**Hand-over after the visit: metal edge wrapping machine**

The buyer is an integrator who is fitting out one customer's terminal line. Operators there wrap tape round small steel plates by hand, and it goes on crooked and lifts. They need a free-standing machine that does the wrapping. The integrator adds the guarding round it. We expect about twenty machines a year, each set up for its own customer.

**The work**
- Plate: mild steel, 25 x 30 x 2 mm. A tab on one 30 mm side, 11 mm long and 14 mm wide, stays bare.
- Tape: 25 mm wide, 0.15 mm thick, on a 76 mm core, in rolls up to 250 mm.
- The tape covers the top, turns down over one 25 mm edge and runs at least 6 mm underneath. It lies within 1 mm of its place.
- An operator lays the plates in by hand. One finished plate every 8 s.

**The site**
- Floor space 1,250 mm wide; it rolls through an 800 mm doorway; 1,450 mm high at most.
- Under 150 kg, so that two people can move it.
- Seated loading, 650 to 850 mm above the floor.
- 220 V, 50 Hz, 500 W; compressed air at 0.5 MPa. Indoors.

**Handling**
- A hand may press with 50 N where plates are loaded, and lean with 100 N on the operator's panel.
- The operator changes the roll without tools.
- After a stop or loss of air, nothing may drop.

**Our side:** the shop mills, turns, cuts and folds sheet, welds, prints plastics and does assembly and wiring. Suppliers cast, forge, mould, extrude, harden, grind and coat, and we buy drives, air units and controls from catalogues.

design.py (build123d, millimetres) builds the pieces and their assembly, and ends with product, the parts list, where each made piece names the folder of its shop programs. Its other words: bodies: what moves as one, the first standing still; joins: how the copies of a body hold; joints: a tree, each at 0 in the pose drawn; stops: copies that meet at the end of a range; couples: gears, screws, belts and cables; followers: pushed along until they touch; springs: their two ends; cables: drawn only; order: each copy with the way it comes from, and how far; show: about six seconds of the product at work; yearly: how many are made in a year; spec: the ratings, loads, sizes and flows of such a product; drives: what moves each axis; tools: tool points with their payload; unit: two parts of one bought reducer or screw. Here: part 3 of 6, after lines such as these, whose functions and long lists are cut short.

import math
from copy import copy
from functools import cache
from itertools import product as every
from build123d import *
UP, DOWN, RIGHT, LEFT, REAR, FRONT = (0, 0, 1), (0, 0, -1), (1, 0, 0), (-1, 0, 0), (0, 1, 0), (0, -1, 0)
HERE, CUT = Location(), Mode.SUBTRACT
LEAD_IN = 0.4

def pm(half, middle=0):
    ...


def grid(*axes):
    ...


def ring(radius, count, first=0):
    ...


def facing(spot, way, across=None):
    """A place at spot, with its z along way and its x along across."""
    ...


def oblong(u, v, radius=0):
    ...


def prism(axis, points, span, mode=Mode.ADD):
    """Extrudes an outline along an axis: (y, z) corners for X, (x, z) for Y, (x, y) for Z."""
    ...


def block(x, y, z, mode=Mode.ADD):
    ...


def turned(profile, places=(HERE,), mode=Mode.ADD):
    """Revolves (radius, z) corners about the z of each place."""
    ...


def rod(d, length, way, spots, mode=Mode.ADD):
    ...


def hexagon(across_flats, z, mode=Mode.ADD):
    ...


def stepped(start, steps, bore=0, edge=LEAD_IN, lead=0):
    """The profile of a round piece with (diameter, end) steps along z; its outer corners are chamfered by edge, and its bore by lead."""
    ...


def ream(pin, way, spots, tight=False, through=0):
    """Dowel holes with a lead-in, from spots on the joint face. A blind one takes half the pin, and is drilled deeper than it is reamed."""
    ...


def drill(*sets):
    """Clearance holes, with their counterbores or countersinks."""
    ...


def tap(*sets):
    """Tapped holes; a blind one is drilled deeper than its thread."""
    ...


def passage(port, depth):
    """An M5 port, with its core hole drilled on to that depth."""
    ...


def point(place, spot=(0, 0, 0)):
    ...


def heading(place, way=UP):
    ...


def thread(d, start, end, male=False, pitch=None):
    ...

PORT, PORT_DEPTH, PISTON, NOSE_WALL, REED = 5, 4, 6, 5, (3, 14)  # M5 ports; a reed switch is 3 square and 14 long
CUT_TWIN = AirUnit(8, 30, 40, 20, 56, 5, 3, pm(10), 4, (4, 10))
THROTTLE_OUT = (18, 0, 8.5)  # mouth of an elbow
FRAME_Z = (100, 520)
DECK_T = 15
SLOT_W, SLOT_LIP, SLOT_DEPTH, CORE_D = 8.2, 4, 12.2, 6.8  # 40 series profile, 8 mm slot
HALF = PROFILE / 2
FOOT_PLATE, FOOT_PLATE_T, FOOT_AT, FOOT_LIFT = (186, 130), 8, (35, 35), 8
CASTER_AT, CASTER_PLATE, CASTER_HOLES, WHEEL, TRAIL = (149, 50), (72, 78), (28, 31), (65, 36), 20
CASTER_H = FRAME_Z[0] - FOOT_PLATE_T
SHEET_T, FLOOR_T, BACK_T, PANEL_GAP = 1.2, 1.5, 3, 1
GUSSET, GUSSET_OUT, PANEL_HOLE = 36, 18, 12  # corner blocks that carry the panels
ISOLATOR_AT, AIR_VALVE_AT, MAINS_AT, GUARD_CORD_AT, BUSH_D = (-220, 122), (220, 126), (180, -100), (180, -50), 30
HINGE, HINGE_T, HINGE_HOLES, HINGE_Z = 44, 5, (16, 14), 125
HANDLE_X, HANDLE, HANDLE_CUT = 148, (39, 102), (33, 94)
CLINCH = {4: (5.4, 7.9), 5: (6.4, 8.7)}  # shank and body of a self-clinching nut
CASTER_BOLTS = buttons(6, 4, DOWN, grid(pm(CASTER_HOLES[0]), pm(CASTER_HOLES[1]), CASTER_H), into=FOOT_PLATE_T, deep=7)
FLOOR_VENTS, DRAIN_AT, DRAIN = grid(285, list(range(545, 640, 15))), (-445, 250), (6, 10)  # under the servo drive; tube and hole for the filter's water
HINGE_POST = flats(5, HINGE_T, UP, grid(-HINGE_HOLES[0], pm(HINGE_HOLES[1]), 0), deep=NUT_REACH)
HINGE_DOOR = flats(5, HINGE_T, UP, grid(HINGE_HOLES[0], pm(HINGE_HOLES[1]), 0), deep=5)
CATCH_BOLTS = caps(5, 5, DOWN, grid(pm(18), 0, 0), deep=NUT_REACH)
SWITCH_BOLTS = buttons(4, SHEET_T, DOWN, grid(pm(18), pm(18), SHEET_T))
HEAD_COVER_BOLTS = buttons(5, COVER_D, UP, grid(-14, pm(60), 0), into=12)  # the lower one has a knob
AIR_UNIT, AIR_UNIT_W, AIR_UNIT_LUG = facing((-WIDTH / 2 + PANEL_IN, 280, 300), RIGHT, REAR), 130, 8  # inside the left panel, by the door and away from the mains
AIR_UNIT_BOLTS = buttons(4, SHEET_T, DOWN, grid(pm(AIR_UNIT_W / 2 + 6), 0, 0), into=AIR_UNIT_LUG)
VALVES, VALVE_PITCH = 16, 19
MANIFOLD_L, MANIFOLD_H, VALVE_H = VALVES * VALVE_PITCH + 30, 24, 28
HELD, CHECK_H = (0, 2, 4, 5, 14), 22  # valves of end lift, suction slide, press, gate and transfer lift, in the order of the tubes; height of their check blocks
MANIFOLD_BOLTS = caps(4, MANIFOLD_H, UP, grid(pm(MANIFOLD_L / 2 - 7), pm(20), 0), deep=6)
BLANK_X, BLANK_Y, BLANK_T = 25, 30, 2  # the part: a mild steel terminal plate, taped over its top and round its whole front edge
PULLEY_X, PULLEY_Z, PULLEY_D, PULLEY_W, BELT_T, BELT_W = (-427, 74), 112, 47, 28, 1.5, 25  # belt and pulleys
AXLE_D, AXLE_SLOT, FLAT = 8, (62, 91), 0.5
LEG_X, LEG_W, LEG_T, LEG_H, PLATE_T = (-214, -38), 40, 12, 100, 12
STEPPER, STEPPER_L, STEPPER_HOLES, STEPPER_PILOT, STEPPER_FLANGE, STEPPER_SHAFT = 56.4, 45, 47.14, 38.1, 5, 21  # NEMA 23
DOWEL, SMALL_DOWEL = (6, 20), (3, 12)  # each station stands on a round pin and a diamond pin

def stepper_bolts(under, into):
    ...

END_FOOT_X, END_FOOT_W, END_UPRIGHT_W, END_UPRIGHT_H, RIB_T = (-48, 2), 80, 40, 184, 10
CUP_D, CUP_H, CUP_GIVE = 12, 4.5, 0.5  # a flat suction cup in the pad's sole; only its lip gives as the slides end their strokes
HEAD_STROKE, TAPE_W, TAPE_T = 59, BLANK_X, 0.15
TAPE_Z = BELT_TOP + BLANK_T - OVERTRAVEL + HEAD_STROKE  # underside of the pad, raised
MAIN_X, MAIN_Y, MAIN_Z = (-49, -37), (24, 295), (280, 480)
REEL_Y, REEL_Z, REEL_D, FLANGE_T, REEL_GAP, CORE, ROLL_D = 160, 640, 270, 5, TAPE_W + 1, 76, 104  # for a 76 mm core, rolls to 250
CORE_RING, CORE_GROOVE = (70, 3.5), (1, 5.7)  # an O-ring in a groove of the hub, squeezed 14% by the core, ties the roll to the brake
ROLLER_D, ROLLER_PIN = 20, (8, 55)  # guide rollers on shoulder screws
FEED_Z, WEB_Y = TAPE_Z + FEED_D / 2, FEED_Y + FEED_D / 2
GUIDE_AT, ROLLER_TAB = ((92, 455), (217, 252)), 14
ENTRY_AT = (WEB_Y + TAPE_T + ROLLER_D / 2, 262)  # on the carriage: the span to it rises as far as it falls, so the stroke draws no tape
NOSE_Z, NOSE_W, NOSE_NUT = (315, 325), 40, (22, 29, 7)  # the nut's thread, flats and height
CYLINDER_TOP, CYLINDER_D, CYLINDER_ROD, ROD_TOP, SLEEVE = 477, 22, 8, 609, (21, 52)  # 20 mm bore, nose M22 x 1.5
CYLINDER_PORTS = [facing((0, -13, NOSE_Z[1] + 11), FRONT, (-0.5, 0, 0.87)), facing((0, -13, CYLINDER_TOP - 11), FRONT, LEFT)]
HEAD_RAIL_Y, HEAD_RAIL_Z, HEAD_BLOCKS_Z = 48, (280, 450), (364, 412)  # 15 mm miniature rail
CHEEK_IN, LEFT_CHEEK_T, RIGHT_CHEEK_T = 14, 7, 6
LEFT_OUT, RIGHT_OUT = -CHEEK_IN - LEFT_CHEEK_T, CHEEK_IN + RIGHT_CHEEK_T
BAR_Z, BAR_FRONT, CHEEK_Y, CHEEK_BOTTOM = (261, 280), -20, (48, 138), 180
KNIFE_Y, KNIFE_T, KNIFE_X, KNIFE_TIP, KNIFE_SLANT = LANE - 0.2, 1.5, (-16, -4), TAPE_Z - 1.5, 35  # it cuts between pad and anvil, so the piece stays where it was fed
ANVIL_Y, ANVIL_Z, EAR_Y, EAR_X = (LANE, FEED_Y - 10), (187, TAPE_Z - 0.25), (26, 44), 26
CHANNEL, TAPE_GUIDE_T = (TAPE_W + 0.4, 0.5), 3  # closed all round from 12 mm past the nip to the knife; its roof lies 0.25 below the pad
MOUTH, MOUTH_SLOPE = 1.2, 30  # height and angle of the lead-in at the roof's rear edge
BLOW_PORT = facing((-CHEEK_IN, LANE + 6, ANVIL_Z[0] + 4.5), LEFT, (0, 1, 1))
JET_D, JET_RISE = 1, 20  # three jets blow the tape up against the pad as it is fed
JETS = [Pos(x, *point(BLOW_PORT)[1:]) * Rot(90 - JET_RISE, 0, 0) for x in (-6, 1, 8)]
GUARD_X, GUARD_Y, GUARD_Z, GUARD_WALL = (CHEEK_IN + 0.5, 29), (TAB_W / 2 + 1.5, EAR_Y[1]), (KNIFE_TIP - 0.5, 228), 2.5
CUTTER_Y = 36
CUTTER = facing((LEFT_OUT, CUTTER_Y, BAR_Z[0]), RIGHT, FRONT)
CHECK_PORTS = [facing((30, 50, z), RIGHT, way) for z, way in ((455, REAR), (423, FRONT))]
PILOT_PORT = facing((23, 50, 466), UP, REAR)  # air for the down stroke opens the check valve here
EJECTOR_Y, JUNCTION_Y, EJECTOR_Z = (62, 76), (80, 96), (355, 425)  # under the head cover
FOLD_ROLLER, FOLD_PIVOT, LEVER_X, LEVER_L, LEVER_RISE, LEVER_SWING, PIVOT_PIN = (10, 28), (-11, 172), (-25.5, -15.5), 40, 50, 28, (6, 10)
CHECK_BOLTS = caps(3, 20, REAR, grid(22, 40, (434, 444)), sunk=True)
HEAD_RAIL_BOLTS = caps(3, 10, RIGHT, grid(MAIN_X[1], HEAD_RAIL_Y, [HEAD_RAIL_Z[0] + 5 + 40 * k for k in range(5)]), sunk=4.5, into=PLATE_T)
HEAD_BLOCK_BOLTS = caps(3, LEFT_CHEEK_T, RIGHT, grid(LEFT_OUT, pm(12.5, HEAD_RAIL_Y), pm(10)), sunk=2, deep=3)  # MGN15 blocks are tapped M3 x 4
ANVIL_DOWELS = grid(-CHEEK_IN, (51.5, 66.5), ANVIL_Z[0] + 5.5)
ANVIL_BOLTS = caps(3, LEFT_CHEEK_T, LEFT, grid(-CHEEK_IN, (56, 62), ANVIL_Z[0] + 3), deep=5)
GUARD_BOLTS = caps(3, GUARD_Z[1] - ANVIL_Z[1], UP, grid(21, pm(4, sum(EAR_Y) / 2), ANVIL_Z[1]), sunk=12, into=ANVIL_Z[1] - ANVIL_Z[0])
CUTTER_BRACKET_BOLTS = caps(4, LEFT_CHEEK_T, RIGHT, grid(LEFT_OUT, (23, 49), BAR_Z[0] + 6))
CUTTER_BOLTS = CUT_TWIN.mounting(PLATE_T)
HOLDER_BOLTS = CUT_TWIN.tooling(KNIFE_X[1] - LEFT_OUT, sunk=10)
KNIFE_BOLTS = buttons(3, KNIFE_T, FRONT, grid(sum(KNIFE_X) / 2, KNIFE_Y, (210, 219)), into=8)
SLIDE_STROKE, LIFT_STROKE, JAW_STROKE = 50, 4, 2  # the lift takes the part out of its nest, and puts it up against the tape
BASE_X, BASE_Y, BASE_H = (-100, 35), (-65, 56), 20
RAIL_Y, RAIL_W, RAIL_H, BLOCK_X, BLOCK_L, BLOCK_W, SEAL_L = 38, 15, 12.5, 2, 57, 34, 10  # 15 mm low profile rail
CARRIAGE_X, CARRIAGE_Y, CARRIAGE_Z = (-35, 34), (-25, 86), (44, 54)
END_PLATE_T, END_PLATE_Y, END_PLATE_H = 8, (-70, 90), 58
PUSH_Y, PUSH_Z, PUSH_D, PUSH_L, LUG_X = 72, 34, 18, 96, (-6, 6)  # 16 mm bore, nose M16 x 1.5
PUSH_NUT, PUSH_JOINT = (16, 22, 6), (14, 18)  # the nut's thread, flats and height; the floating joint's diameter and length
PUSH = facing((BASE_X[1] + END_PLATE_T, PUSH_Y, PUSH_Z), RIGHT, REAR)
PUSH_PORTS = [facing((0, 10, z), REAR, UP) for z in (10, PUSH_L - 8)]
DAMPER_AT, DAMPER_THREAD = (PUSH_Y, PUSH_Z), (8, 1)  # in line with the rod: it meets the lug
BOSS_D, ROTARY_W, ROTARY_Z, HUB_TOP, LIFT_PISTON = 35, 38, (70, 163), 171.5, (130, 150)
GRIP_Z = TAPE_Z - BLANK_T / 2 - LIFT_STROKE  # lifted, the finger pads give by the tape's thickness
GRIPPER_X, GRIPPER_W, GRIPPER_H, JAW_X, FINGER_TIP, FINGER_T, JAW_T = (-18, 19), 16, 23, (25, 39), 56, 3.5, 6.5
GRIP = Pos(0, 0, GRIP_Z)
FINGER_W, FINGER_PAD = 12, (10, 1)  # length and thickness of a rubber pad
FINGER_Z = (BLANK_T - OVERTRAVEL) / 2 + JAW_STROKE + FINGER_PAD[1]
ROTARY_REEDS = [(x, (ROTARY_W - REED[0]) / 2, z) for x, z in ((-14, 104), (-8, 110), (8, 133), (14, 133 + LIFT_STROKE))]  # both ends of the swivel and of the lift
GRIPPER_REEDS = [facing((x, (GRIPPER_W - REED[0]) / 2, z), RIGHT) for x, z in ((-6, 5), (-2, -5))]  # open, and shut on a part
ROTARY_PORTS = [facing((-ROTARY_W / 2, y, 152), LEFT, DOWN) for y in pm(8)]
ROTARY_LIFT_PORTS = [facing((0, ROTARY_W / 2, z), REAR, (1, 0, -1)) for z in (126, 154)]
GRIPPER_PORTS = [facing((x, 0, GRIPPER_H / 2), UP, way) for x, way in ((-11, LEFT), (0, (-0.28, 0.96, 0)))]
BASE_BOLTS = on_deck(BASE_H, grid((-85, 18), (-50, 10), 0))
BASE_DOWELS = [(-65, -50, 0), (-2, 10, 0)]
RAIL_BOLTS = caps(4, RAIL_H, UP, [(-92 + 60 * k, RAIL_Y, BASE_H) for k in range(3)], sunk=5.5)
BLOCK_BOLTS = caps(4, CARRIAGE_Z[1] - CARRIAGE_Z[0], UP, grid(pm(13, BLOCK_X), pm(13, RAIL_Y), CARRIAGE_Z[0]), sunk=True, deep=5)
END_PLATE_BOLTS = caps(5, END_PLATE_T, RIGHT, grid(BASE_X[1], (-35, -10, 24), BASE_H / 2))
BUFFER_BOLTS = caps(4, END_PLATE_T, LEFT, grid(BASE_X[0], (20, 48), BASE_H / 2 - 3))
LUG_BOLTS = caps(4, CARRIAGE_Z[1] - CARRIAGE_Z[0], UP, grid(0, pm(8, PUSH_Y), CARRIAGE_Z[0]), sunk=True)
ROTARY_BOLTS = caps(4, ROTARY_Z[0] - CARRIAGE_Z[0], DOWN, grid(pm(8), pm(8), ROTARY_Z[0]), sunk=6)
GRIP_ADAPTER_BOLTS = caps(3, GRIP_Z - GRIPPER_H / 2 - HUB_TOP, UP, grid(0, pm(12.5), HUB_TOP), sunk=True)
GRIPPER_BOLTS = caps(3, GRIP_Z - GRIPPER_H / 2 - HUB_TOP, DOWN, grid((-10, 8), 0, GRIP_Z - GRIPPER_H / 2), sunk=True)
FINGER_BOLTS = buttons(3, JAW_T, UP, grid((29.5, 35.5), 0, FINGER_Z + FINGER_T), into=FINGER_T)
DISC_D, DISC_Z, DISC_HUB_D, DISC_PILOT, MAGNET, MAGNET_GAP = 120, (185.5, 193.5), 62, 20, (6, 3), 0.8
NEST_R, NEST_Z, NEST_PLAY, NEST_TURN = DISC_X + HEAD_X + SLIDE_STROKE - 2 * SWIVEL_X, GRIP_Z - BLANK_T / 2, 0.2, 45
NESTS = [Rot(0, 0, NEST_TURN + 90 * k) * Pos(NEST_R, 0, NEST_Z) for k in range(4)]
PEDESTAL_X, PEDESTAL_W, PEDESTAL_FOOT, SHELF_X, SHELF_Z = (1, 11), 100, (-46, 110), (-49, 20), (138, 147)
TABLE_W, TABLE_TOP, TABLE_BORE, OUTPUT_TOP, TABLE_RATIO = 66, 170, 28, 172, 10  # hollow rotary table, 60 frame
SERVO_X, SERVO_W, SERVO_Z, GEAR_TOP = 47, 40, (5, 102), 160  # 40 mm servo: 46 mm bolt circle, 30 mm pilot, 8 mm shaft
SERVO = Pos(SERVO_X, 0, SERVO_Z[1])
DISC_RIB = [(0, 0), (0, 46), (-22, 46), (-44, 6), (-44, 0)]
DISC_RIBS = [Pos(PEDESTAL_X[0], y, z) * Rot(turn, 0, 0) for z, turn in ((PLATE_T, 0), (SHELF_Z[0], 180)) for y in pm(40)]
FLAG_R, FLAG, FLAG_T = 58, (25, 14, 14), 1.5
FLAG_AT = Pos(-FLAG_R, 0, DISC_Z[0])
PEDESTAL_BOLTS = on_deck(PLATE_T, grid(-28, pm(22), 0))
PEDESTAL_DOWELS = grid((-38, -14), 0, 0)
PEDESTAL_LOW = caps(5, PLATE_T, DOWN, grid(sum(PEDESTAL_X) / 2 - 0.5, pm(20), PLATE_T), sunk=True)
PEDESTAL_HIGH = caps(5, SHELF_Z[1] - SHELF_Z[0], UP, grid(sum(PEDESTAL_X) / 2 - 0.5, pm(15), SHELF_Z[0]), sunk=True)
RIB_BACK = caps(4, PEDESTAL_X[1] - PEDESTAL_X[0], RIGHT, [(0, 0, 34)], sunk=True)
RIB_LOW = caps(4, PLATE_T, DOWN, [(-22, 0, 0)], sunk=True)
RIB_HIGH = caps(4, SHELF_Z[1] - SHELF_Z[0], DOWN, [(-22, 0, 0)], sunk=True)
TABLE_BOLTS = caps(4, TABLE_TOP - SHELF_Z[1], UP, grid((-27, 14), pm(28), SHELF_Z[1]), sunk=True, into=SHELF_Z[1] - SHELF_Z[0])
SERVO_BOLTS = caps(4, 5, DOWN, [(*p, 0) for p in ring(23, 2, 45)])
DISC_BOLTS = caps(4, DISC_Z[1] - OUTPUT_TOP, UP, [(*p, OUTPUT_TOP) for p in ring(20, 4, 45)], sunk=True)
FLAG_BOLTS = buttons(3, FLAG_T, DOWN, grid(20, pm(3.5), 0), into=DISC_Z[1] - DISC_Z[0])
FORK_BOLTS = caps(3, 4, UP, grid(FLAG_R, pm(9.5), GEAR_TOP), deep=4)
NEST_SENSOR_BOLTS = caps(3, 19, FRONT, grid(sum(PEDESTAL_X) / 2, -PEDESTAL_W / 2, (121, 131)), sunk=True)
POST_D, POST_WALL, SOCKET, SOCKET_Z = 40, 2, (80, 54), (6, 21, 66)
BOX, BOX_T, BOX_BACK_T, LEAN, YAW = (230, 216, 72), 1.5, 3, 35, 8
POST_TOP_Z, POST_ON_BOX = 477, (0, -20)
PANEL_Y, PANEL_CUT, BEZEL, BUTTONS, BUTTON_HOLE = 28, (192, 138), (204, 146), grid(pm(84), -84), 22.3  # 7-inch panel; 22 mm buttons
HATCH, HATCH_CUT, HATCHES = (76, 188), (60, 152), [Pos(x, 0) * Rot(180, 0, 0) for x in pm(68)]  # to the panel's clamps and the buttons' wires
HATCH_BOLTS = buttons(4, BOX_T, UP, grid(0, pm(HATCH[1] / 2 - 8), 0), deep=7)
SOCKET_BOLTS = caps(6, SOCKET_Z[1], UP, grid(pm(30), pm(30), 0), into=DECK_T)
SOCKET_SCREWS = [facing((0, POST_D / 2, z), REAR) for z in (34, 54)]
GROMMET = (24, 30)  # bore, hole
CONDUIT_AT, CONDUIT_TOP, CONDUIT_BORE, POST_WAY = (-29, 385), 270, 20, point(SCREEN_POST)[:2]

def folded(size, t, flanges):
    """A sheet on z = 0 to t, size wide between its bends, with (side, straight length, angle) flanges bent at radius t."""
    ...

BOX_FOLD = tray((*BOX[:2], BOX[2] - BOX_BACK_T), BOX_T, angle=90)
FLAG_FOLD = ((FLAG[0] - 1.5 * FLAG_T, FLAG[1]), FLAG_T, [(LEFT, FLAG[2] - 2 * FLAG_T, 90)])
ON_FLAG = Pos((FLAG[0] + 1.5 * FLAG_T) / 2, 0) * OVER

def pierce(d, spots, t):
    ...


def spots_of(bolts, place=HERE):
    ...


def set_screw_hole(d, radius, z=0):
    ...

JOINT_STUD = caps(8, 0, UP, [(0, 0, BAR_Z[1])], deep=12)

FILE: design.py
def anvil_plan(rear):
    """The outline that anvil and tape guide share: an ear for the screws, and a lead-in for the part at the front right corner."""
    x, y = CHEEK_IN, ANVIL_Y[0]
    return [(-x, y), (x - 1, y), (x, y + 1), (x, EAR_Y[0], 3.5), (EAR_X, EAR_Y[0], 1), (EAR_X, EAR_Y[1], 1), (x, EAR_Y[1], 3.5), (x, rear), (-x, rear)]


def make_anvil():  # the tape's sticky side slides on its PTFE coat; its front backs the part, and the knife cuts along it
    (y0, y1), top, lane = ANVIL_Y, ANVIL_Z[1], pm(CHANNEL[0] / 2)
    with BuildPart() as part:
        prism("Z", anvil_plan(y1), ANVIL_Z)
        block(lane, ANVIL_Y, (top - CHANNEL[1], top), CUT)
        passage(BLOW_PORT, 2 * CHEEK_IN - 4)
        for jet in JETS:
            rod(JET_D, 10, heading(jet), [point(jet)], CUT)
        ream(SMALL_DOWEL, RIGHT, ANVIL_DOWELS)
        tap(ANVIL_BOLTS, GUARD_BOLTS)
    return part.part


def make_tape_guide():  # the channel's roof; it ends 2 mm short of the anvil, where its chamfer leads the tape in from the nip
    with BuildPart() as part:
        prism("Z", anvil_plan(ANVIL_Y[1] - 2), (ANVIL_Z[1], ANVIL_Z[1] + TAPE_GUIDE_T))
        underside = part.faces().sort_by(Axis.Z)[0]
        chamfer(underside.edges().sort_by(Axis.Y)[-1], MOUTH / math.tan(math.radians(MOUTH_SLOPE)), MOUTH, reference=underside)
        drill(GUARD_BOLTS)
    return part.part


def make_knife_guard():  # it shuts in the blade where this runs out past the pad
    (x0, x1), (y0, y1), (z0, z1), seat, t = GUARD_X, GUARD_Y, GUARD_Z, ANVIL_Z[1] + TAPE_GUIDE_T, GUARD_WALL
    with BuildPart() as part:
        prism("X", [(y0, z0, 1), (KNIFE_Y + 4, z0), (KNIFE_Y + 4, seat, 3.5), (y1, seat), (y1, z1, 1), (y0, z1, 1)], GUARD_X)
        block((x0, x1 - t), (y0 + t, EAR_Y[0] - 1), GUARD_Z, CUT)
        drill(GUARD_BOLTS)
    return part.part

def make_cutter_bracket():
    with BuildPart() as part:
        block((LEFT_OUT + CUT_TWIN.tail, LEFT_OUT), pm(CUT_TWIN.width / 2, CUTTER_Y), (BAR_Z[0], BAR_Z[0] + PLATE_T))
        tap(CUTTER_BRACKET_BOLTS, CUTTER_BOLTS.on(CUTTER))
    return part.part


def make_knife_holder():
    top, low, back = BAR_Z[0] - 2, TAPE_Z + 8, KNIFE_Y + KNIFE_BOLTS.into
    with BuildPart() as part:
        prism("X", [(KNIFE_Y, low), (back, low), (back, top - 17, 5.5), (CUTTER_Y + 9, top - 17), (CUTTER_Y + 9, top), (KNIFE_Y, top)], (LEFT_OUT, KNIFE_X[1]))
        drill(HOLDER_BOLTS.on(CUTTER))
        tap(KNIFE_BOLTS)
    return part.part


KNIFE = facing((KNIFE_X[0], KNIFE_Y, KNIFE_TIP), FRONT, RIGHT)
KNIFE_W, KNIFE_H, KNIFE_BEVEL = KNIFE_X[1] - KNIFE_X[0], 30, 25
KNIFE_EDGE = [(0, 0), (KNIFE_W, KNIFE_W * math.tan(math.radians(KNIFE_SLANT)))]


def make_knife():  # slanted, so that it slices the tape down on the anvil's edge as it crosses
    with BuildPart() as part:
        prism("Z", [*KNIFE_EDGE, (KNIFE_W, KNIFE_H), (0, KNIFE_H)], (0, KNIFE_T))
        with Locations(Rot(0, 0, KNIFE_SLANT) * Rot(KNIFE_BEVEL, 0, 0)):
            Box(3 * KNIFE_W, 4 * KNIFE_W, 2 * KNIFE_T, align=(Align.CENTER, Align.CENTER, Align.MIN), mode=CUT)
        drill(KNIFE_BOLTS.on(KNIFE.inverse()))
    return part.part


# ================================================================ transfer unit
def make_slide_base():
    with BuildPart() as part:
        block(BASE_X, BASE_Y, (0, BASE_H))
        drill(BASE_BOLTS)
        tap(RAIL_BOLTS, END_PLATE_BOLTS, BUFFER_BOLTS)
        ream(DOWEL, UP, BASE_DOWELS, through=BASE_H)
    return part.part


def make_slide_end_plate():
    with BuildPart() as part:
        prism("X", oblong(END_PLATE_Y, (0, END_PLATE_H), 1), (BASE_X[1], BASE_X[1] + END_PLATE_T))
        rod(PUSH_NUT[0] + 0.2, END_PLATE_T, LEFT, [point(PUSH)], CUT)
        drill(END_PLATE_BOLTS)
    return part.part


def make_buffer_plate():
    with BuildPart() as part:
        prism("X", oblong((13, DAMPER_AT[0] + 12), (1, DAMPER_AT[1] + 9), 2), (BASE_X[0] - END_PLATE_T, BASE_X[0]))
        rod(DAMPER_THREAD[0], END_PLATE_T, LEFT, [(BASE_X[0], *DAMPER_AT)], CUT)
        drill(BUFFER_BOLTS)
    return part.part


def make_carriage_plate():
    (x0, x1), (y0, y1), notch = CARRIAGE_X, CARRIAGE_Y, (BASE_X[1] - PUSH_NUT[2] - 3, PUSH_Y - 15)  # room for the cylinder's nut
    with BuildPart() as part:
        prism("Z", [(x0, y0, 2), (x1, y0, 2), (x1, notch[1], 2), (*notch, 3.5), (notch[0], y1, 2), (x0, y1, 2)], CARRIAGE_Z)
        drill(BLOCK_BOLTS, LUG_BOLTS, ROTARY_BOLTS)
    return part.part


def make_rod_lug():
    with BuildPart() as part:
        block(LUG_X, pm(13, PUSH_Y), (PUSH_Z - 8, CARRIAGE_Z[0]))
        rod(6, LUG_X[1] - LUG_X[0], RIGHT, [(LUG_X[0], PUSH_Y, PUSH_Z)], CUT)
        tap(LUG_BOLTS)
    return part.part


def make_swivel_boss():
    with BuildPart() as part:
        turned(stepped(CARRIAGE_Z[1], [(BOSS_D, ROTARY_Z[0])], edge=1))
        drill(ROTARY_BOLTS)
    return part.part


def make_grip_adapter():
    with BuildPart() as part:
        prism("Z", oblong((GRIPPER_X[0], GRIPPER_X[1] - 3), pm(17.5), 2), (HUB_TOP, GRIP_Z - GRIPPER_H / 2))
        drill(GRIP_ADAPTER_BOLTS, GRIPPER_BOLTS)
    return part.part


def make_finger():
    with BuildPart() as part:
        prism("Z", oblong((JAW_X[0] + 0.5, FINGER_TIP), pm(FINGER_W / 2), 1.5), (FINGER_Z, FINGER_Z + FINGER_T))
        tap(FINGER_BOLTS)
    return part.part


def make_finger_pad():
    with BuildPart() as part:
        prism("Z", oblong((FINGER_TIP - FINGER_PAD[0], FINGER_TIP), pm(FINGER_W / 2), 1.5), (FINGER_Z - FINGER_PAD[1], FINGER_Z))
    return part.part


# ================================================================ disc unit
def make_pedestal_foot():
    with BuildPart() as part:
        prism("Z", oblong((PEDESTAL_FOOT[0], PEDESTAL_X[1] + 1), pm(PEDESTAL_FOOT[1] / 2), 1), (0, PLATE_T))
        drill(PEDESTAL_BOLTS, PEDESTAL_LOW, RIB_LOW.on(*DISC_RIBS[:2]))
        ream(DOWEL, UP, PEDESTAL_DOWELS, through=PLATE_T)
    return part.part


def make_pedestal():
    with BuildPart() as part:
        block(PEDESTAL_X, pm(PEDESTAL_W / 2), (PLATE_T, SHELF_Z[0]))
        drill(RIB_BACK.on(*DISC_RIBS))
        tap(PEDESTAL_LOW, PEDESTAL_HIGH, NEST_SENSOR_BOLTS)
    return part.part


def make_pedestal_rib():
    with BuildPart() as part:
        prism("Y", DISC_RIB, pm(RIB_T / 2))
        rod(3.4, RIB_T, REAR, [(-28, -RIB_T / 2, 6)], CUT)
        tap(RIB_BACK, RIB_HIGH)
    return part.part


def make_shelf():
    with BuildPart() as part:
        prism("Z", oblong(SHELF_X, pm(PEDESTAL_W / 2), 1), SHELF_Z)
        drill(PEDESTAL_HIGH, RIB_HIGH.on(*DISC_RIBS[2:]))
        tap(TABLE_BOLTS)
    return part.part


def make_disc_hub():
    with BuildPart() as part:
        turned(stepped(OUTPUT_TOP - 3, [(TABLE_BORE - 0.04, OUTPUT_TOP), (DISC_HUB_D, DISC_Z[0]), (DISC_PILOT - 0.04, DISC_Z[0] + 5)]))
        drill(DISC_BOLTS)
    return part.part


def make_disc():
    back, side, relief = -BLANK_X / 2 - NEST_PLAY, BLANK_Y / 2 + NEST_PLAY, 3.5
    with BuildPart() as part:
        turned(stepped(DISC_Z[0], [(DISC_D, DISC_Z[1])], DISC_PILOT, lead=LEAD_IN))
        with BuildSketch() as nest:
            Polygon(*oblong((back, BLANK_X), pm(side)), align=None)
            with Locations(*grid(back, pm(side - relief))):
                Circle(relief)  # the part's corners are free
        extrude([face.moved(place) for place in NESTS for face in nest.faces()], DISC_Z[1] - NEST_Z, dir=UP, mode=CUT)
        rod(MAGNET[0] + 0.1, MAGNET[1] + MAGNET_GAP, DOWN, [point(place) for place in NESTS], CUT)
        drill(DISC_BOLTS)
        tap(FLAG_BOLTS.on(FLAG_AT))
    return part.part


def make_home_flag():
    with BuildPart() as part:
        folded(*FLAG_FOLD)
        drill(FLAG_BOLTS.on(ON_FLAG.inverse()))
    return part.part


# ================================================================ screen
def make_post_socket():
    with BuildPart() as part:
        prism("Z", oblong(pm(SOCKET[0] / 2), pm(SOCKET[0] / 2), 4), (0, SOCKET_Z[1]))
        rod(SOCKET[1], SOCKET_Z[2], UP, [(0, 0, 0)])
        rod(POST_D + 0.3, SOCKET_Z[2], UP, [(0, 0, SOCKET_Z[0])], CUT)
        rod(GROMMET[1] + 3, SOCKET_Z[0], UP, [(0, 0, 0)], CUT)
        for place in SOCKET_SCREWS:
            set_screw_hole(6, SOCKET[1] / 2, place.position.Z)
        drill(SOCKET_BOLTS)
    return part.part


def make_screen_post():
    with BuildPart() as part:
        turned(stepped(SOCKET_Z[0], [(POST_D, POST_TOP_Z + POST_D)], POST_D - 2 * POST_WALL, 0))
        split(bisect_by=Plane(Pos(0, 0, POST_TOP_Z) * Rot(90 - LEAN, 0, 0)), keep=Keep.BOTTOM)
    return part.part


def make_screen_box():
    with BuildPart() as part:
        folded(*BOX_FOLD)
        prism("Z", oblong(pm(PANEL_CUT[0] / 2), pm(PANEL_CUT[1] / 2, -PANEL_Y), 1), (0, BOX_T), CUT)
        pierce(BUTTON_HOLE, [(x, -y) for x, y in BUTTONS], BOX_T)
    return part.part


def make_screen_back():
    with BuildPart() as part:
        prism("Z", oblong(pm(BOX[0] / 2), pm(BOX[1] / 2), 2), (0, BOX_BACK_T))
        with BuildSketch():
            with Locations(POST_ON_BOX):
                SlotOverall(54, 24, rotation=90)
            with Locations(*[place.position for place in HATCHES]):
                RectangleRounded(*HATCH_CUT, 8)
        extrude(amount=BOX_BACK_T, mode=CUT)
        pierce(CLINCH[HATCH_BOLTS.d][0], spots_of(HATCH_BOLTS.on(*HATCHES)), BOX_BACK_T)
    return part.part


def make_hatch():
    with BuildPart() as part:
        prism("Z", oblong(pm(HATCH[0] / 2), pm(HATCH[1] / 2), 6), (0, BOX_T))
        drill(HATCH_BOLTS)
    return part.part


# ================================================================ bought: standard parts
HEADS = {"Cap": {3: 5.5, 4: 7, 5: 8.5, 6: 10, 8: 13}, "Button": {3: 5.7, 4: 7.6, 5: 9.5, 6: 10.5, 8: 14}}
KEYS = {"Cap": {3: 2.5, 4: 3, 5: 4, 6: 5, 8: 6}, "Button": {3: 2, 4: 2.5, 5: 3, 6: 4, 8: 5}, "Set": {5: 2.5, 6: 3}}
STANDARDS = {"Cap": "ISO4762", "Button": "ISO7380", "Countersunk": "ISO10642", "Set": "ISO4026"}


def make_screw(head, d, length):
    r, tip = d / 2, min(0.12 * d, 0.6)
    if head == "Cap":
        top, crown = d, [(r, 0), (HEADS[head][d] / 2, 0), (HEADS[head][d] / 2, 0.9 * d), (0.45 * HEADS[head][d], d)]
    elif head == "Button":
        top, crown = 0.55 * d, [(r, 0), (HEADS[head][d] / 2, 0), (HEADS[head][d] / 2, 0.08 * d), (0.42 * HEADS[head][d], 0.3 * d), (0.42 * d, 0.55 * d)]
    else:
        top, crown = 0, [(r, -0.62 * d), (1.12 * d, 0)] if head == "Countersunk" else [(r, 0)]
    with BuildPart() as part:
        turned([(0, -length), (r - tip, -length), (r, tip - length), *crown, (0, top)])
        hexagon(KEYS.get(head, KEYS["Button"])[d], (top - (0.55 if head == "Cap" else 0.35) * d, top), CUT)
    return part.part


def make_round(start, steps, bore=0, edge=0):
    with BuildPart() as part:
        turned(stepped(start, steps, bore, edge))
    return part.part


def make_pin(d, length):
    return make_round(0, [(d, length)], edge=0.1 * d)


def make_diamond_pin():  # its shank is ground m6, as a dowel is; its head bears only across y, so that an error in the holes' pitch does no harm
    d, half = DOWEL[0], DOWEL[1] / 2
    with BuildPart() as part:
        turned(stepped(-half, [(d, half)], edge=0.1 * d))
        for s in (-1, 1):
            prism("Z", [(s * 0.9, -d / 2), (s * 2, 0), (s * 0.9, d / 2), (s * d, d / 2), (s * d, -d / 2)], (0, half), CUT)
    return part.part


def make_core_ring():
    with BuildPart() as part:
        Torus(sum(CORE_RING) / 2, CORE_RING[1] / 2)
    return part.part


def make_inner_ring(size):
    return make_round(0, [(size[1], size[3])], size[0])


def make_outer_ring(size):
    return make_round(0, [(size[2], size[3])], size[1] + 0.1, 0.3)


def make_clinch_nut(d):
    return make_round(-0.9, [(CLINCH[d][0], 0), (CLINCH[d][1], 2)], d)


def make_nut(d, across_flats, height, collar=0):
    with BuildPart() as part:
        hexagon(across_flats, (0, height))
        if collar:
            turned([(0, height), (8.45, height), (7.2, height + collar), (0, height + collar)])
        rod(d, height + collar, UP, [(0, 0, 0)], CUT)
    return part.part


T_NUT_Z = (-SLOT_LIP - 6, -SLOT_LIP)


def make_t_nut(d):
    with BuildPart() as part:
        prism("X", [(-9.5, T_NUT_Z[1]), (-9.5, -7), (-6.3, T_NUT_Z[0]), (6.3, T_NUT_Z[0]), (9.5, -7), (9.5, T_NUT_Z[1])], pm(8))
        with Locations((6.2, 0, 1.5 - SLOT_DEPTH)):
            Sphere(1.5)  # a sprung ball keeps it where it is put
        rod(d, SLOT_DEPTH, DOWN, [(0, 0, 0)], CUT)
    return part.part


def slot_legs():
    """The two T-shaped legs by which a corner connector clamps itself in two slots."""
    neck = SLOT_W / 2 - 0.1
    tee = [(0, -neck), (-SLOT_LIP, -neck), (-SLOT_LIP, -7), (-8, -7), (-8, 7), (-SLOT_LIP, 7), (-SLOT_LIP, neck), (0, neck)]
    prism("X", tee, (0, 30))
    prism("Y", tee, (0, 30))
    block((-8, 0), (-8, 0), pm(neck))


def make_slot_connector():
    with BuildPart() as part:
        slot_legs()
    return part.part


def make_corner_block():
    with BuildPart() as part:
        slot_legs()
        prism("Z", [(0, 0), (GUSSET, 0), (GUSSET, 5), (5, GUSSET), (0, GUSSET)], (-8, GUSSET_OUT))
        rod(5, GUSSET_OUT + 8, UP, [(PANEL_HOLE, PANEL_HOLE, -8)], CUT)
    return part.part


FOOT_STEM = (56, FRAME_Z[0] + 14)


def make_foot():
    z = FOOT_LIFT + 6
    with BuildPart() as part:
        turned([(0, z), (39, z), (39, z + 9), (37, z + 12), (13, z + 28), (0, z + 28)])
        hexagon(19, (z + 28, FOOT_STEM[0]))
        rod(12, FOOT_STEM[1] - FOOT_STEM[0], UP, [(0, 0, FOOT_STEM[0])])
    return part.part


def make_caster_fork():
    r, inside = WHEEL[0] / 2, WHEEL[1] / 2 + 1
    with BuildPart() as part:
        prism("Z", oblong(pm(CASTER_PLATE[0] / 2), pm(CASTER_PLATE[1] / 2), 5), (CASTER_H - CASTER_BOLTS.thick, CASTER_H))
        turned(stepped(76, [(50, 81), (60, CASTER_H - CASTER_BOLTS.thick)], edge=1.5))
        prism("X", [(-24, 76), (-TRAIL - 11, r + 14), (-TRAIL - 11, r - 11, 9), (-TRAIL + 10, r - 11, 9), (24, 66), (24, 76)], pm(inside + 3))
        block(pm(inside), (-60, 60), (0, 73), CUT)
        rod(8, 2 * inside, RIGHT, [(-inside, -TRAIL, r)])
        for s in (-1, 1):
            rod(11, 6, (s, 0, 0), [(s * (inside + 3), -TRAIL, r)])
        drill(CASTER_BOLTS)
    return part.part


def make_caster_wheel():
    with BuildPart() as part:
        turned(stepped(-WHEEL[1] / 2, [(WHEEL[0], WHEEL[1] / 2)], 8, 0))
        fillet([e for e in part.edges().filter_by(GeomType.CIRCLE) if e.radius > 20], 10)
    return part.part


def hinge_leaf(side, knuckles, bolts):
    block((side * 5.5, side * (HINGE / 2 + 0.5)), pm(HINGE / 2), (0, HINGE_T))
    for y in knuckles:
        block((0, side * 5.5), y, (0.2, HINGE_T))
        rod(2 * HINGE_T - 0.4, y[1] - y[0], REAR, [(0, y[0], HINGE_T)])
    drill(bolts)


def make_post_leaf():
    with BuildPart() as part:
        hinge_leaf(-1, [(-HINGE / 2, -11), (11, HINGE / 2)], HINGE_POST)
        rod(4, HINGE, REAR, [(0, -HINGE / 2, HINGE_T)])
    return part.part


def make_door_leaf():
    with BuildPart() as part:
        hinge_leaf(1, [pm(10.9)], HINGE_DOOR)
        rod(4.1, HINGE, REAR, [(0, -HINGE / 2, HINGE_T)], CUT)
    return part.part


def make_handle():
    x, y = HANDLE_CUT[0] / 2 - 0.15, HANDLE_CUT[1] / 2 - 0.15
    with BuildPart() as part:
        prism("Z", oblong(pm(HANDLE[0] / 2), pm(HANDLE[1] / 2), 2), (0, 2))
        prism("Z", oblong(pm(x), pm(y), 1.5), (-14, 0))
        for s in (-1, 1):
            prism("Y", [(s * x, -SHEET_T), (s * (x + 0.7), -SHEET_T), (s * x, -6)], pm(12))
        prism("Z", oblong(pm(x - 1.5), pm(y - 6), 2), (-12.5, 2), CUT)
        block((4, x), pm(y - 2), (0, 2))  # finger lip
    return part.part


def make_catch():
    with BuildPart() as part:
        block(pm(24), (-4.5, 10), (-CATCH_BOLTS.thick, 0))
        prism("X", [(10, 0), (-4.5, 0), (-4.5, -7), (SHEET_T - HALF, -7), (SHEET_T - HALF, -18), (10, -18)], pm(12))
        drill(CATCH_BOLTS)
    return part.part


def make_grommet():
    return make_round(-DECK_T - 1.5, [(GROMMET[1] + 1.4, -DECK_T), (GROMMET[1], 0), (GROMMET[1] + 6, 1.5)], GROMMET[0])


def make_drain_grommet():
    return make_round(-2, [(DRAIN[1] + 3, 0), (DRAIN[1], FLOOR_T), (DRAIN[1] + 3, FLOOR_T + 2)], DRAIN[0])


def make_conduit():
    ribs = [(r, z + dz) for z in range(36, CONDUIT_TOP - 16, 8) for r, dz in ((12.5, 0), (14, 1.5), (14, 4.5), (12.5, 6))]
    with BuildPart() as part:
        turned([(CONDUIT_BORE / 2, -DECK_T), (12, -DECK_T), (12, 0), (17, 0), (17, 32), (12.5, 34), *ribs, (12.5, CONDUIT_TOP), (CONDUIT_BORE / 2, CONDUIT_TOP)])
    return part.part


def make_gland():
    with BuildPart() as part:
        turned(stepped(-8, [(16, 0), (15.2, 5.5), (21.2, 25)], 8, 0))
        hexagon(19, (0, 3.5))
        rod(8, 4, UP, [(0, 0, 0)], CUT)
    return part.part


def make_gland_nut():
    with BuildPart() as part:
        hexagon(22, (0, 5))
        rod(16, 5, UP, [(0, 0, 0)], CUT)
    return part.part


# ================================================================ bought: pneumatics
def ports_of(unit, side=1, across=DOWN):
    return [facing((side * unit.width / 2, unit.port_y, z), (side, 0, 0), across) for z in unit.port_z]


def port_holes(places):
    turned([(0, 0), (PORT / 2, 0), (PORT / 2, -PORT_DEPTH), (0, -PORT_DEPTH)], places, CUT)


def port_threads(places):
    return [thread(PORT, point(p), point(p, (0, 0, -PORT_DEPTH))) for p in places]


def make_air_body(u, mounting):
    floor = u.nose - NOSE_WALL - u.stroke - PISTON
    with BuildPart() as part:
        prism("Z", oblong(pm(u.width / 2), (0, u.height), 1), (u.tail, u.nose))
        if u.table:
            block(pm(u.width / 6), (u.height, u.height + 3), (u.tail, u.nose))  # ball guide
        rod(u.bore, u.stroke + PISTON, UP, grid(u.rods, u.height / 2, floor), CUT)
        rod(u.rod_d + 0.06, NOSE_WALL, DOWN, grid(u.rods, u.height / 2, u.nose), CUT)
        rod(u.bore + 2, 1.5, UP, grid(u.rods, u.height / 2, u.tail), CUT)  # end plugs
        for x, y in (u.groove(-1), u.groove(1)):
            block(pm(REED[0] / 2, x), pm(REED[0] / 2, y), (u.tail, u.nose), CUT)
        port_holes(ports_of(u) + ports_of(u, -1))
        (tap if u.table else drill)(mounting)
    return part.part


def make_air_slider(u):
    top, piston = u.height + u.table, u.nose - NOSE_WALL - u.stroke
    with BuildPart() as part:
        block(pm(u.width / 2 - 0.5), (0.5, top if u.table else top - 0.5), (-u.plate, 0))
        if u.table:
            block(pm(u.width / 2 - 0.5), (u.height + 0.5, top), (u.tail, -u.plate))
            block(pm(u.width / 6 + 0.03), (u.height, u.height + 3.03), (u.tail, -u.plate), CUT)
            rod(3.3, 3, FRONT, grid(0, top, u.mount_z), CUT)
            rod(2, 2, FRONT, grid(pm(u.width / 4), top, pm(6, sum(u.mount_z) / 2)), CUT)
        rod(u.rod_d, -u.plate - piston, UP, grid(u.rods, u.height / 2, piston))
        rod(u.bore - 0.06, PISTON, DOWN, grid(u.rods, u.height / 2, piston))
        tap(u.tooling(0))
    return part.part


def make_reed_switch():
    with BuildPart() as part:
        block(pm(REED[0] / 2), pm(REED[0] / 2), (0, REED[1]))
    return part.part


def make_elbow(needle=()):
    with BuildPart() as part:
        turned(stepped(0.5 - PORT_DEPTH, [(PORT, 0), (8, 3), (9.5, 14), *needle], edge=0))
        rod(9.5, THROTTLE_OUT[0], RIGHT, [(0, 0, THROTTLE_OUT[2])])
        rod(4.1, 9, LEFT, [THROTTLE_OUT], CUT)
    return part.part


def make_throttle():
    return make_elbow([(6, 16), (3, 20), (5, 24)])


def make_suction_cup():
    r = CUP_D / 2
    with BuildPart() as part:
        turned([(1, 0.5 - PORT_DEPTH), (PORT / 2, 0.5 - PORT_DEPTH), (PORT / 2, 0), (4, 0), (4, 2), (r, CUP_H), (r - 0.6, CUP_H), (3, 2.8), (1, 2.8)])
    return part.part


HEAD_PISTON, NOSE_END = CYLINDER_TOP - 22, NOSE_Z[0] - NOSE_NUT[2] - 1


def make_head_cylinder():
    with BuildPart() as part:
        turned(stepped(NOSE_END, [(NOSE_NUT[0], NOSE_Z[1]), (27, NOSE_Z[1] + 22), (CYLINDER_D, HEAD_PISTON), (27, CYLINDER_TOP)], CYLINDER_ROD + 0.06, 0))
        block(pm(8), (-15, -13), (NOSE_Z[1], CYLINDER_TOP), CUT)
        rod(20, HEAD_STROKE + 10, DOWN, [(0, 0, HEAD_PISTON)], CUT)
        port_holes(CYLINDER_PORTS)
    return part.part


JOINT_TOP, ROD_END = NOSE_END - 2, NOSE_END - 14


def make_head_rod():
    stop = CYLINDER_TOP + HEAD_STROKE  # the sleeve ends the stroke
    return make_round(ROD_END, [(CYLINDER_ROD, HEAD_PISTON - 10), (19.94, HEAD_PISTON), (CYLINDER_ROD, stop), (SLEEVE[0], stop + SLEEVE[1] - 8), (15, stop + SLEEVE[1]), (CYLINDER_ROD, ROD_TOP)])


def make_band_switch(d):
    with BuildPart() as part:
        turned(stepped(0, [(d + 1.6, 8)], d, 0))
        block((-d / 2 - 7, -d / 2), pm(3.5), (-7, 15))
    return part.part


def make_floating_joint():
    with BuildPart() as part:
        turned(stepped(BAR_Z[1] - JOINT_STUD.length, [(8, BAR_Z[1]), (26, JOINT_TOP - 6), (15, JOINT_TOP)], edge=0))
        hexagon(27, (BAR_Z[1], BAR_Z[1] + 13))
        rod(CYLINDER_ROD, JOINT_TOP - ROD_END + 2, DOWN, [(0, 0, JOINT_TOP)], CUT)
    return part.part


def make_check_valve():
    with BuildPart() as part:
        block((16, 30), (40, 40 + CHECK_BOLTS.thick), (412, PILOT_PORT.position.Z))
        port_holes([*CHECK_PORTS, PILOT_PORT])
        drill(CHECK_BOLTS)
    return part.part


def make_head_unit(y, bolts):  # ejector or junction box
    with BuildPart() as part:
        block((MAIN_X[0] - bolts.thick, MAIN_X[0]), y, EJECTOR_Z)
        drill(bolts)
    return part.part


PUSH_PISTON, PUSH_NOSE, PUSH_END = 18 + SLIDE_STROKE, -END_PLATE_T - PUSH_NUT[2] - 2, LUG_X[1] + PUSH_JOINT[1] - 8 - BASE_X[1] - END_PLATE_T


def make_push_cylinder():
    with BuildPart() as part:
        turned(stepped(PUSH_NOSE, [(PUSH_NUT[0], 0), (21, 18), (PUSH_D, PUSH_L - 16), (21, PUSH_L)], edge=0))
        block(pm(8), (10, 12), (0, PUSH_L), CUT)
        rod(16, SLIDE_STROKE + PISTON, UP, [(0, 0, 18)], CUT)
        rod(6.06, 18 - PUSH_NOSE, UP, [(0, 0, PUSH_NOSE)], CUT)
        port_holes(PUSH_PORTS)
    return part.part


def make_push_rod():
    return make_round(PUSH_END, [(6, PUSH_PISTON), (15.94, PUSH_PISTON + PISTON)])


def make_push_joint():
    d, length = PUSH_JOINT
    with BuildPart() as part:
        turned(stepped(LUG_X[0] - LUG_X[1], [(6, 0), (d, length - 5), (10, length)], edge=0))
        hexagon(d, (0, 7))
        rod(6, 10, DOWN, [(0, 0, length)], CUT)
    return part.part


SHAFT_HEAD = pm(3, sum(LIFT_PISTON) / 2)


def make_rotary_body():
    w = ROTARY_W / 2
    with BuildPart() as part:
        prism("Z", oblong(pm(w), pm(w), 1.5), ROTARY_Z)
        block((w - 2, w + 4), pm(w), (ROTARY_Z[1] - 26, ROTARY_Z[1]))
        block((w - 2, w + 10), pm(8), (ROTARY_Z[0] + 2, ROTARY_Z[0] + 16))  # angle stop
        block(pm(w), (-w, 0.5 - w), pm(0.3, ROTARY_Z[0] + 15), CUT)
        rod(4, 3, REAR, grid(2, -w, (102, 128, 152)), CUT)
        for x, y, _ in ROTARY_REEDS:
            block(pm(REED[0] / 2, x), pm(REED[0] / 2, y), ROTARY_Z, CUT)
        turned(stepped(LIFT_PISTON[0], [(16.06, LIFT_PISTON[1] + LIFT_STROKE), (10.06, ROTARY_Z[1])], edge=0), mode=CUT)
        port_holes(ROTARY_PORTS + ROTARY_LIFT_PORTS)
        tap(ROTARY_BOLTS)
    return part.part


def make_rotary_piston():  # it carries the shaft up; the vane that turns the shaft is left out
    with BuildPart() as part:
        rod(16, LIFT_PISTON[1] - LIFT_PISTON[0], UP, [(0, 0, LIFT_PISTON[0])])
        turned(stepped(SHAFT_HEAD[0], [(13.06, SHAFT_HEAD[1]), (10.06, LIFT_PISTON[1])], edge=0), mode=CUT)
    return part.part


def make_rotary_table():
    with BuildPart() as part:
        turned(stepped(SHAFT_HEAD[0], [(13, SHAFT_HEAD[1]), (10, ROTARY_Z[1] + 0.3), (34, HUB_TOP)], edge=0))
        tap(GRIP_ADAPTER_BOLTS)
    return part.part


JAW_Z = (FINGER_Z + FINGER_T, FINGER_Z + FINGER_T + JAW_T)


def make_gripper_body():
    with BuildPart() as part:
        prism("X", oblong(pm(GRIPPER_W / 2), pm(GRIPPER_H / 2), 1), GRIPPER_X)
        block((GRIPPER_X[1], JAW_X[0]), pm(GRIPPER_W / 2), pm(JAW_Z[1] + 1.5))
        block((JAW_X[0] - 4.5, JAW_X[0] - 2), pm(5), pm(JAW_Z[1]), CUT)
        for s in (-1, 1):
            block((JAW_X[0] - 2, JAW_X[0]), pm(2.5), (s * (JAW_Z[0] - JAW_STROKE), s * JAW_Z[1]), CUT)
        for _, y, z in map(point, GRIPPER_REEDS):
            block(GRIPPER_X, pm(REED[0] / 2, y), pm(REED[0] / 2, z), CUT)
        port_holes(GRIPPER_PORTS)
        tap(GRIPPER_BOLTS.on(GRIP.inverse()))
    return part.part


def make_gripper_jaw():
    with BuildPart() as part:
        block((JAW_X[0] + 0.03, JAW_X[1]), pm(5), JAW_Z)
        block((JAW_X[0] - 1.97, JAW_X[0] + 1), pm(2.47), JAW_Z)
        block((JAW_X[0] - 3, JAW_X[0]), (0.2, 2.47), JAW_Z)
        block((JAW_X[0] - 4.47, JAW_X[0] - 2.03), (0.2, 4.97), (-4, JAW_Z[1]))
        drill(FINGER_BOLTS)
    return part.part


def valve_port(k, row):
    return ((k - (VALVES - 1) / 2) * VALVE_PITCH, 16 * row - 8, MANIFOLD_H + VALVE_H + CHECK_H * (k in HELD))


def make_valve_manifold():
    with BuildPart() as part:
        block(pm(MANIFOLD_L / 2), pm(29), (0, MANIFOLD_H))
        for k in range(VALVES):
            x = valve_port(k, 0)[0]
            block(pm(9, x), (-34, 34), (MANIFOLD_H, MANIFOLD_H + VALVE_H))
            block(pm(8, x), (34, 68), (MANIFOLD_H + 2, MANIFOLD_H + VALVE_H + 8))  # solenoid
            if k in HELD:  # pilot check block, with its bleed button toward the doors
                top = valve_port(k, 0)[2]
                block(pm(9, x), pm(18), (MANIFOLD_H + VALVE_H, top))
                rod(6, 3, FRONT, [(x, -18, top - 8)])
        drill(MANIFOLD_BOLTS)
    return part.part


BOWL = (-40, -65, 26)  # its drain nipple


def make_air_service_unit():
    x, _, z = BOWL
    with BuildPart() as part:
        block(pm(AIR_UNIT_W / 2 + 12), pm(10), (0, AIR_UNIT_LUG))
        block(pm(AIR_UNIT_W / 2), pm(20), (0, 48))
        rod(30, 45, REAR, [(x, 20, z)])  # regulator knob
        rod(36, 45, REAR, [BOWL])  # filter bowl
        rod(40, 14, UP, [(x, 0, 48)])  # gauge
        block((0, 28), (0, 58), (10, 40))  # solenoid of the soft-start and dump valve
        block((34, 62), (0, 48), (10, 40))  # pressure switch
        tap(AIR_UNIT_BOLTS)
    return part.part


def make_panel_switch(size, height):
    """Isolator or air valve: a box outside the panel, and its terminals through it."""
    with BuildPart() as part:
        prism("Z", oblong(pm(size / 2), pm(size / 2), 4), (SHEET_T, height))
        rod(BUSH_D - 1, 30, DOWN, [(0, 0, SHEET_T)])
        tap(SWITCH_BOLTS)
    return part.part


def make_isolator_shroud():  # over the terminals, which stay live when it is off
    end = SHEET_T - 30
    with BuildPart() as part:
        turned(stepped(end - 3, [(BUSH_D + 6, 0)], edge=1))
        rod(BUSH_D - 1.04, -end, UP, [(0, 0, end)], CUT)
        rod(5.2, 3, DOWN, grid(0, pm(6), end), CUT)
    return part.part


AIR_INLET = (-47, 0, 10)


def make_air_valve():
    with BuildPart() as part:
        add(make_panel_switch(50, 18))
        rod(9, 24, RIGHT, [AIR_INLET])  # plug nipple for the air line
    return part.part


def make_isolator_knob():
    with BuildPart() as part:
        turned(stepped(30, [(44, 38)], edge=2))
        prism("X", [(-19, 38), (19, 38), (17, 52, 6), (-17, 52, 6)], pm(5))
    return part.part


def make_air_knob():
    with BuildPart() as part:
        turned([(0, 18), (27, 18), (25, 32), (17, 34), (16, 40), (0, 40)])
    return part.part


# ================================================================ bought: guides, motors and belt
def make_head_rail():
    with BuildPart() as part:
        block((MAIN_X[1], MAIN_X[1] + HEAD_RAIL_BOLTS.thick), pm(RAIL_W / 2, HEAD_RAIL_Y), HEAD_RAIL_Z)
        for y in pm(RAIL_W / 2, HEAD_RAIL_Y):
            block((MAIN_X[1] + 6, MAIN_X[1] + 8), pm(1.2, y), HEAD_RAIL_Z, CUT)  # raceways
        drill(HEAD_RAIL_BOLTS)
    return part.part

def make_head_block():
    with BuildPart() as part:
        block((MAIN_X[1] + 4, LEFT_OUT), pm(16, HEAD_RAIL_Y), pm(21))
        block((MAIN_X[1], MAIN_X[1] + HEAD_RAIL_BOLTS.thick + 0.03), pm(RAIL_W / 2 + 0.03, HEAD_RAIL_Y), pm(21), CUT)
        for y in pm(RAIL_W / 2, HEAD_RAIL_Y):
            block((MAIN_X[1] + 6.03, MAIN_X[1] + 7.97), pm(1.17, y), pm(21))
        rod(HEAD_BLOCK_BOLTS.d, HEAD_BLOCK_BOLTS.thread, LEFT, spots_of(HEAD_BLOCK_BOLTS), CUT)
    return part.part


def make_slide_rail():
    x = (BASE_X[0] + 1, BASE_X[1] - 1)
    with BuildPart() as part:
        block(x, pm(RAIL_W / 2, RAIL_Y), (BASE_H, BASE_H + RAIL_H))
        for y in pm(RAIL_W / 2, RAIL_Y):
            block(x, pm(1.2, y), (BASE_H + 6, BASE_H + 9), CUT)  # raceways
        drill(RAIL_BOLTS)
    return part.part


def saddle(x, top):
    block(x, pm(BLOCK_W / 2, RAIL_Y), (BASE_H + 4.5, top))
    block(x, pm(RAIL_W / 2 + 0.03, RAIL_Y), (BASE_H, BASE_H + RAIL_H + 0.03), CUT)
    for y in pm(RAIL_W / 2, RAIL_Y):
        block(x, pm(1.17, y), (BASE_H + 6.03, BASE_H + 8.97))


def make_slide_block():
    with BuildPart() as part:
        saddle(pm(BLOCK_L / 2 - SEAL_L, BLOCK_X), CARRIAGE_Z[0])
        tap(BLOCK_BOLTS)
    return part.part


def make_block_seal():
    """Both end caps, and the two wipers that link them under the block."""
    with BuildPart() as part:
        for x in pm((BLOCK_L - SEAL_L) / 2, BLOCK_X):
            saddle(pm(SEAL_L / 2, x), CARRIAGE_Z[0] - 0.5)
        for y in pm(RAIL_W / 2 + 3, RAIL_Y):
            block(pm(BLOCK_L / 2, BLOCK_X), pm(2.5, y), (BASE_H + 3.5, BASE_H + 4.5))
    return part.part


DAMPER_Z = (-16, LUG_X[0] - SLIDE_STROKE - BASE_X[0])


def stepper_section(z):
    prism("Z", oblong(pm(STEPPER / 2), pm(STEPPER / 2)), z)
    for sx, sy in grid((-1, 1), (-1, 1)):
        prism("Z", oblong(pm(9, sx * STEPPER / 2), pm(9, sy * STEPPER / 2), 4), z, CUT)


def make_stepper():
    with BuildPart() as part:
        stepper_section((8 - STEPPER_L, -STEPPER_FLANGE))
        prism("Z", oblong(pm(STEPPER / 2), pm(STEPPER / 2), 4), (-STEPPER_FLANGE, 0))
        rod(STEPPER_PILOT, 1.6, UP, [(0, 0, 0)])
        turned(stepped(-30, [(28.06, -6), (AXLE_D + 0.06, 1.6)], edge=0), mode=CUT)
        drill(stepper_bolts(0, STEPPER_FLANGE))
    return part.part


def make_stepper_cap():
    with BuildPart() as part:
        stepper_section((-STEPPER_L, 8 - STEPPER_L))
    return part.part


def make_stepper_rotor():
    with BuildPart() as part:
        turned(stepped(-30, [(28, -6), (AXLE_D, STEPPER_SHAFT)], edge=0))
        block(pm(AXLE_D), (AXLE_D / 2 - FLAT, AXLE_D), (5, STEPPER_SHAFT), CUT)
    return part.part


SERVO_L, SERVO_PLUGS = SERVO_Z[1] - SERVO_Z[0], (-32, -78)


def make_servo():
    w = SERVO_W / 2
    with BuildPart() as part:
        prism("Z", oblong(pm(w), pm(w), 2), (-SERVO_L, 0))
        for sx, sy in grid((-1, 1), (-1, 1)):
            prism("Z", oblong(pm(7.8, sx * w), pm(7.8, sy * w), 3.5), (-SERVO_L, -SERVO_BOLTS.thick), CUT)
        rod(30, 2.5, UP, [(0, 0, 0)])
        for z in SERVO_PLUGS:
            block((w, w + 9), pm(8), pm(7, z))
        turned(stepped(-55, [(18.06, -12), (AXLE_D + 0.06, 2.5)], edge=0), mode=CUT)
        drill(SERVO_BOLTS)
    return part.part


def make_servo_rotor():
    return make_round(-55, [(18, -12), (AXLE_D, 25)])


WHEEL_Z = (SHELF_Z[1] + 1.5, SHELF_Z[1] + 5)
TABLE_OUTPUT = [(56, WHEEL_Z[1]), (50, OUTPUT_TOP)]
TABLE_INPUT = [(16, WHEEL_Z[0]), (37.8, WHEEL_Z[1])]


def make_table_housing():
    with BuildPart() as part:
        prism("Z", oblong(pm(TABLE_W / 2), pm(TABLE_W / 2), 3), (SHELF_Z[1], TABLE_TOP))
        prism("Z", oblong(pm(21, SERVO_X), pm(21), 2), (SERVO_Z[1], GEAR_TOP))
        turned(stepped(WHEEL_Z[0], [(d + 0.06, z) for d, z in TABLE_OUTPUT], edge=0), mode=CUT)
        turned(stepped(SERVO_Z[1], [(30.05, SERVO_Z[1] + 3), *[(d + 0.06, z) for d, z in TABLE_INPUT]], edge=0), [Pos(SERVO_X, 0)], CUT)
        rod(TABLE_BORE, 5, UP, [(0, 0, SHELF_Z[1])], CUT)
        drill(TABLE_BOLTS)
        tap(SERVO_BOLTS.on(SERVO), FORK_BOLTS)
    return part.part


def make_table_output():
    with BuildPart() as part:
        turned(stepped(WHEEL_Z[0], TABLE_OUTPUT, TABLE_BORE, 0))
        tap(DISC_BOLTS)
    return part.part


def make_table_input():
    with BuildPart() as part:
        turned(stepped(SERVO_Z[1] + 6, TABLE_INPUT, edge=0))
        rod(AXLE_D, 27, UP, [(0, 0, SERVO_Z[1])], CUT)
    return part.part


def make_fork_sensor():
    with BuildPart() as part:
        block(pm(6.5, FLAG_R), pm(13), (GEAR_TOP, GEAR_TOP + FORK_BOLTS.thick))
        block(pm(6.5, FLAG_R), pm(3.5), (GEAR_TOP, GEAR_TOP + 20))
        block(pm(2.5, FLAG_R), pm(3.5), (GEAR_TOP + 9, GEAR_TOP + 20), CUT)
        drill(FORK_BOLTS)
    return part.part


def make_belt():
    with BuildPart() as part:
        with BuildSketch(Plane.XZ):
            with Locations((sum(PULLEY_X) / 2, PULLEY_Z)):
                SlotCenterToCenter(PULLEY_X[1] - PULLEY_X[0], PULLEY_D + 2 * BELT_T)
                SlotCenterToCenter(PULLEY_X[1] - PULLEY_X[0], PULLEY_D, mode=CUT)
        extrude(amount=BELT_W / 2, both=True)
    return part.part


def make_tape_web():
    """From the roll, in front of the first guide roller, round the second, over the entry roller and down to the feed roller."""
    centres = [Vector(*spot) for spot in ((REEL_Y, REEL_Z), *GUIDE_AT, ENTRY_AT)]
    with BuildPart() as part:
        with BuildSketch(Plane.YZ):
            with BuildLine():
                ends = []
                for out in (0, TAPE_T):
                    radii, normals = (ROLL_D / 2 + out, ROLLER_D / 2 + out, out - TAPE_T - ROLLER_D / 2, ROLLER_D / 2 + out), []
                    for a, b, ra, rb in zip(centres, centres[1:], radii, radii[1:]):
                        normals.append((b - a).normalized().rotate(Axis.Z, -math.degrees(math.acos((ra - rb) / (b - a).length))))
                        Line(a + normals[-1] * ra, b + normals[-1] * rb)
                    normals.append(Vector(-1, 0))
                    for c, r, n0, n1 in zip(centres[1:], radii[1:], normals, normals[1:]):
                        ThreePointArc(c + n0 * r, c + (n0 + n1).normalized() * r, c + n1 * r)
                    last = centres[-1] + normals[-1] * radii[-1]
                    Line(last, (last.X, FEED_Z))
                    ends.append((centres[0] + normals[0] * radii[0], (last.X, FEED_Z)))
                for a, b in zip(*ends):
                    Line(a, b)
            make_face()
        extrude(amount=TAPE_W / 2, both=True)
    return part.part


def make_shoulder_screw():
    with BuildPart() as part:
        turned(stepped(-11, [(6, 0), (ROLLER_PIN[0], ROLLER_PIN[1]), (13, ROLLER_PIN[1] + 5.5)], edge=0))
        hexagon(4, (ROLLER_PIN[1] + 2, ROLLER_PIN[1] + 5.5), CUT)
    return part.part


def make_pivot_screw():
    d, length = PIVOT_PIN
    with BuildPart() as part:
        turned(stepped(-9.5, [(5, 0), (d, length), (10, length + 4.5)], edge=0))
        hexagon(3, (length + 2, length + 4.5), CUT)
    return part.part


ROLLER_END, STUD_HEAD = FOLD_ROLLER[1] / 2, (7, 3)


def make_roller_stud():
    with BuildPart() as part:
        turned(stepped(LEVER_X[1] - 8, [(4, LEVER_X[1]), (STUD_HEAD[0], -ROLLER_END - 0.05), (5, ROLLER_END - STUD_HEAD[1]), (STUD_HEAD[0], ROLLER_END)], edge=0))
        hexagon(3, (ROLLER_END - 2.5, ROLLER_END), CUT)
    return part.part


def make_folding_roller():
    with BuildPart() as part:
        turned(stepped(-ROLLER_END, [(FOLD_ROLLER[0], ROLLER_END)], 5.06, 0.5))
        rod(STUD_HEAD[0] + 0.4, STUD_HEAD[1] + 0.05, DOWN, [(0, 0, ROLLER_END)], CUT)
    return part.part


KNOB_STUD = HEAD_COVER_BOLTS.length


def make_cover_knob():
    with BuildPart() as part:
        turned(stepped(-KNOB_STUD, [(5, 0), (11, 4), (20, 12)], edge=0))
        rod(5, 8, UP, [(*p, 4) for p in ring(11, 6)], CUT)
    return part.part
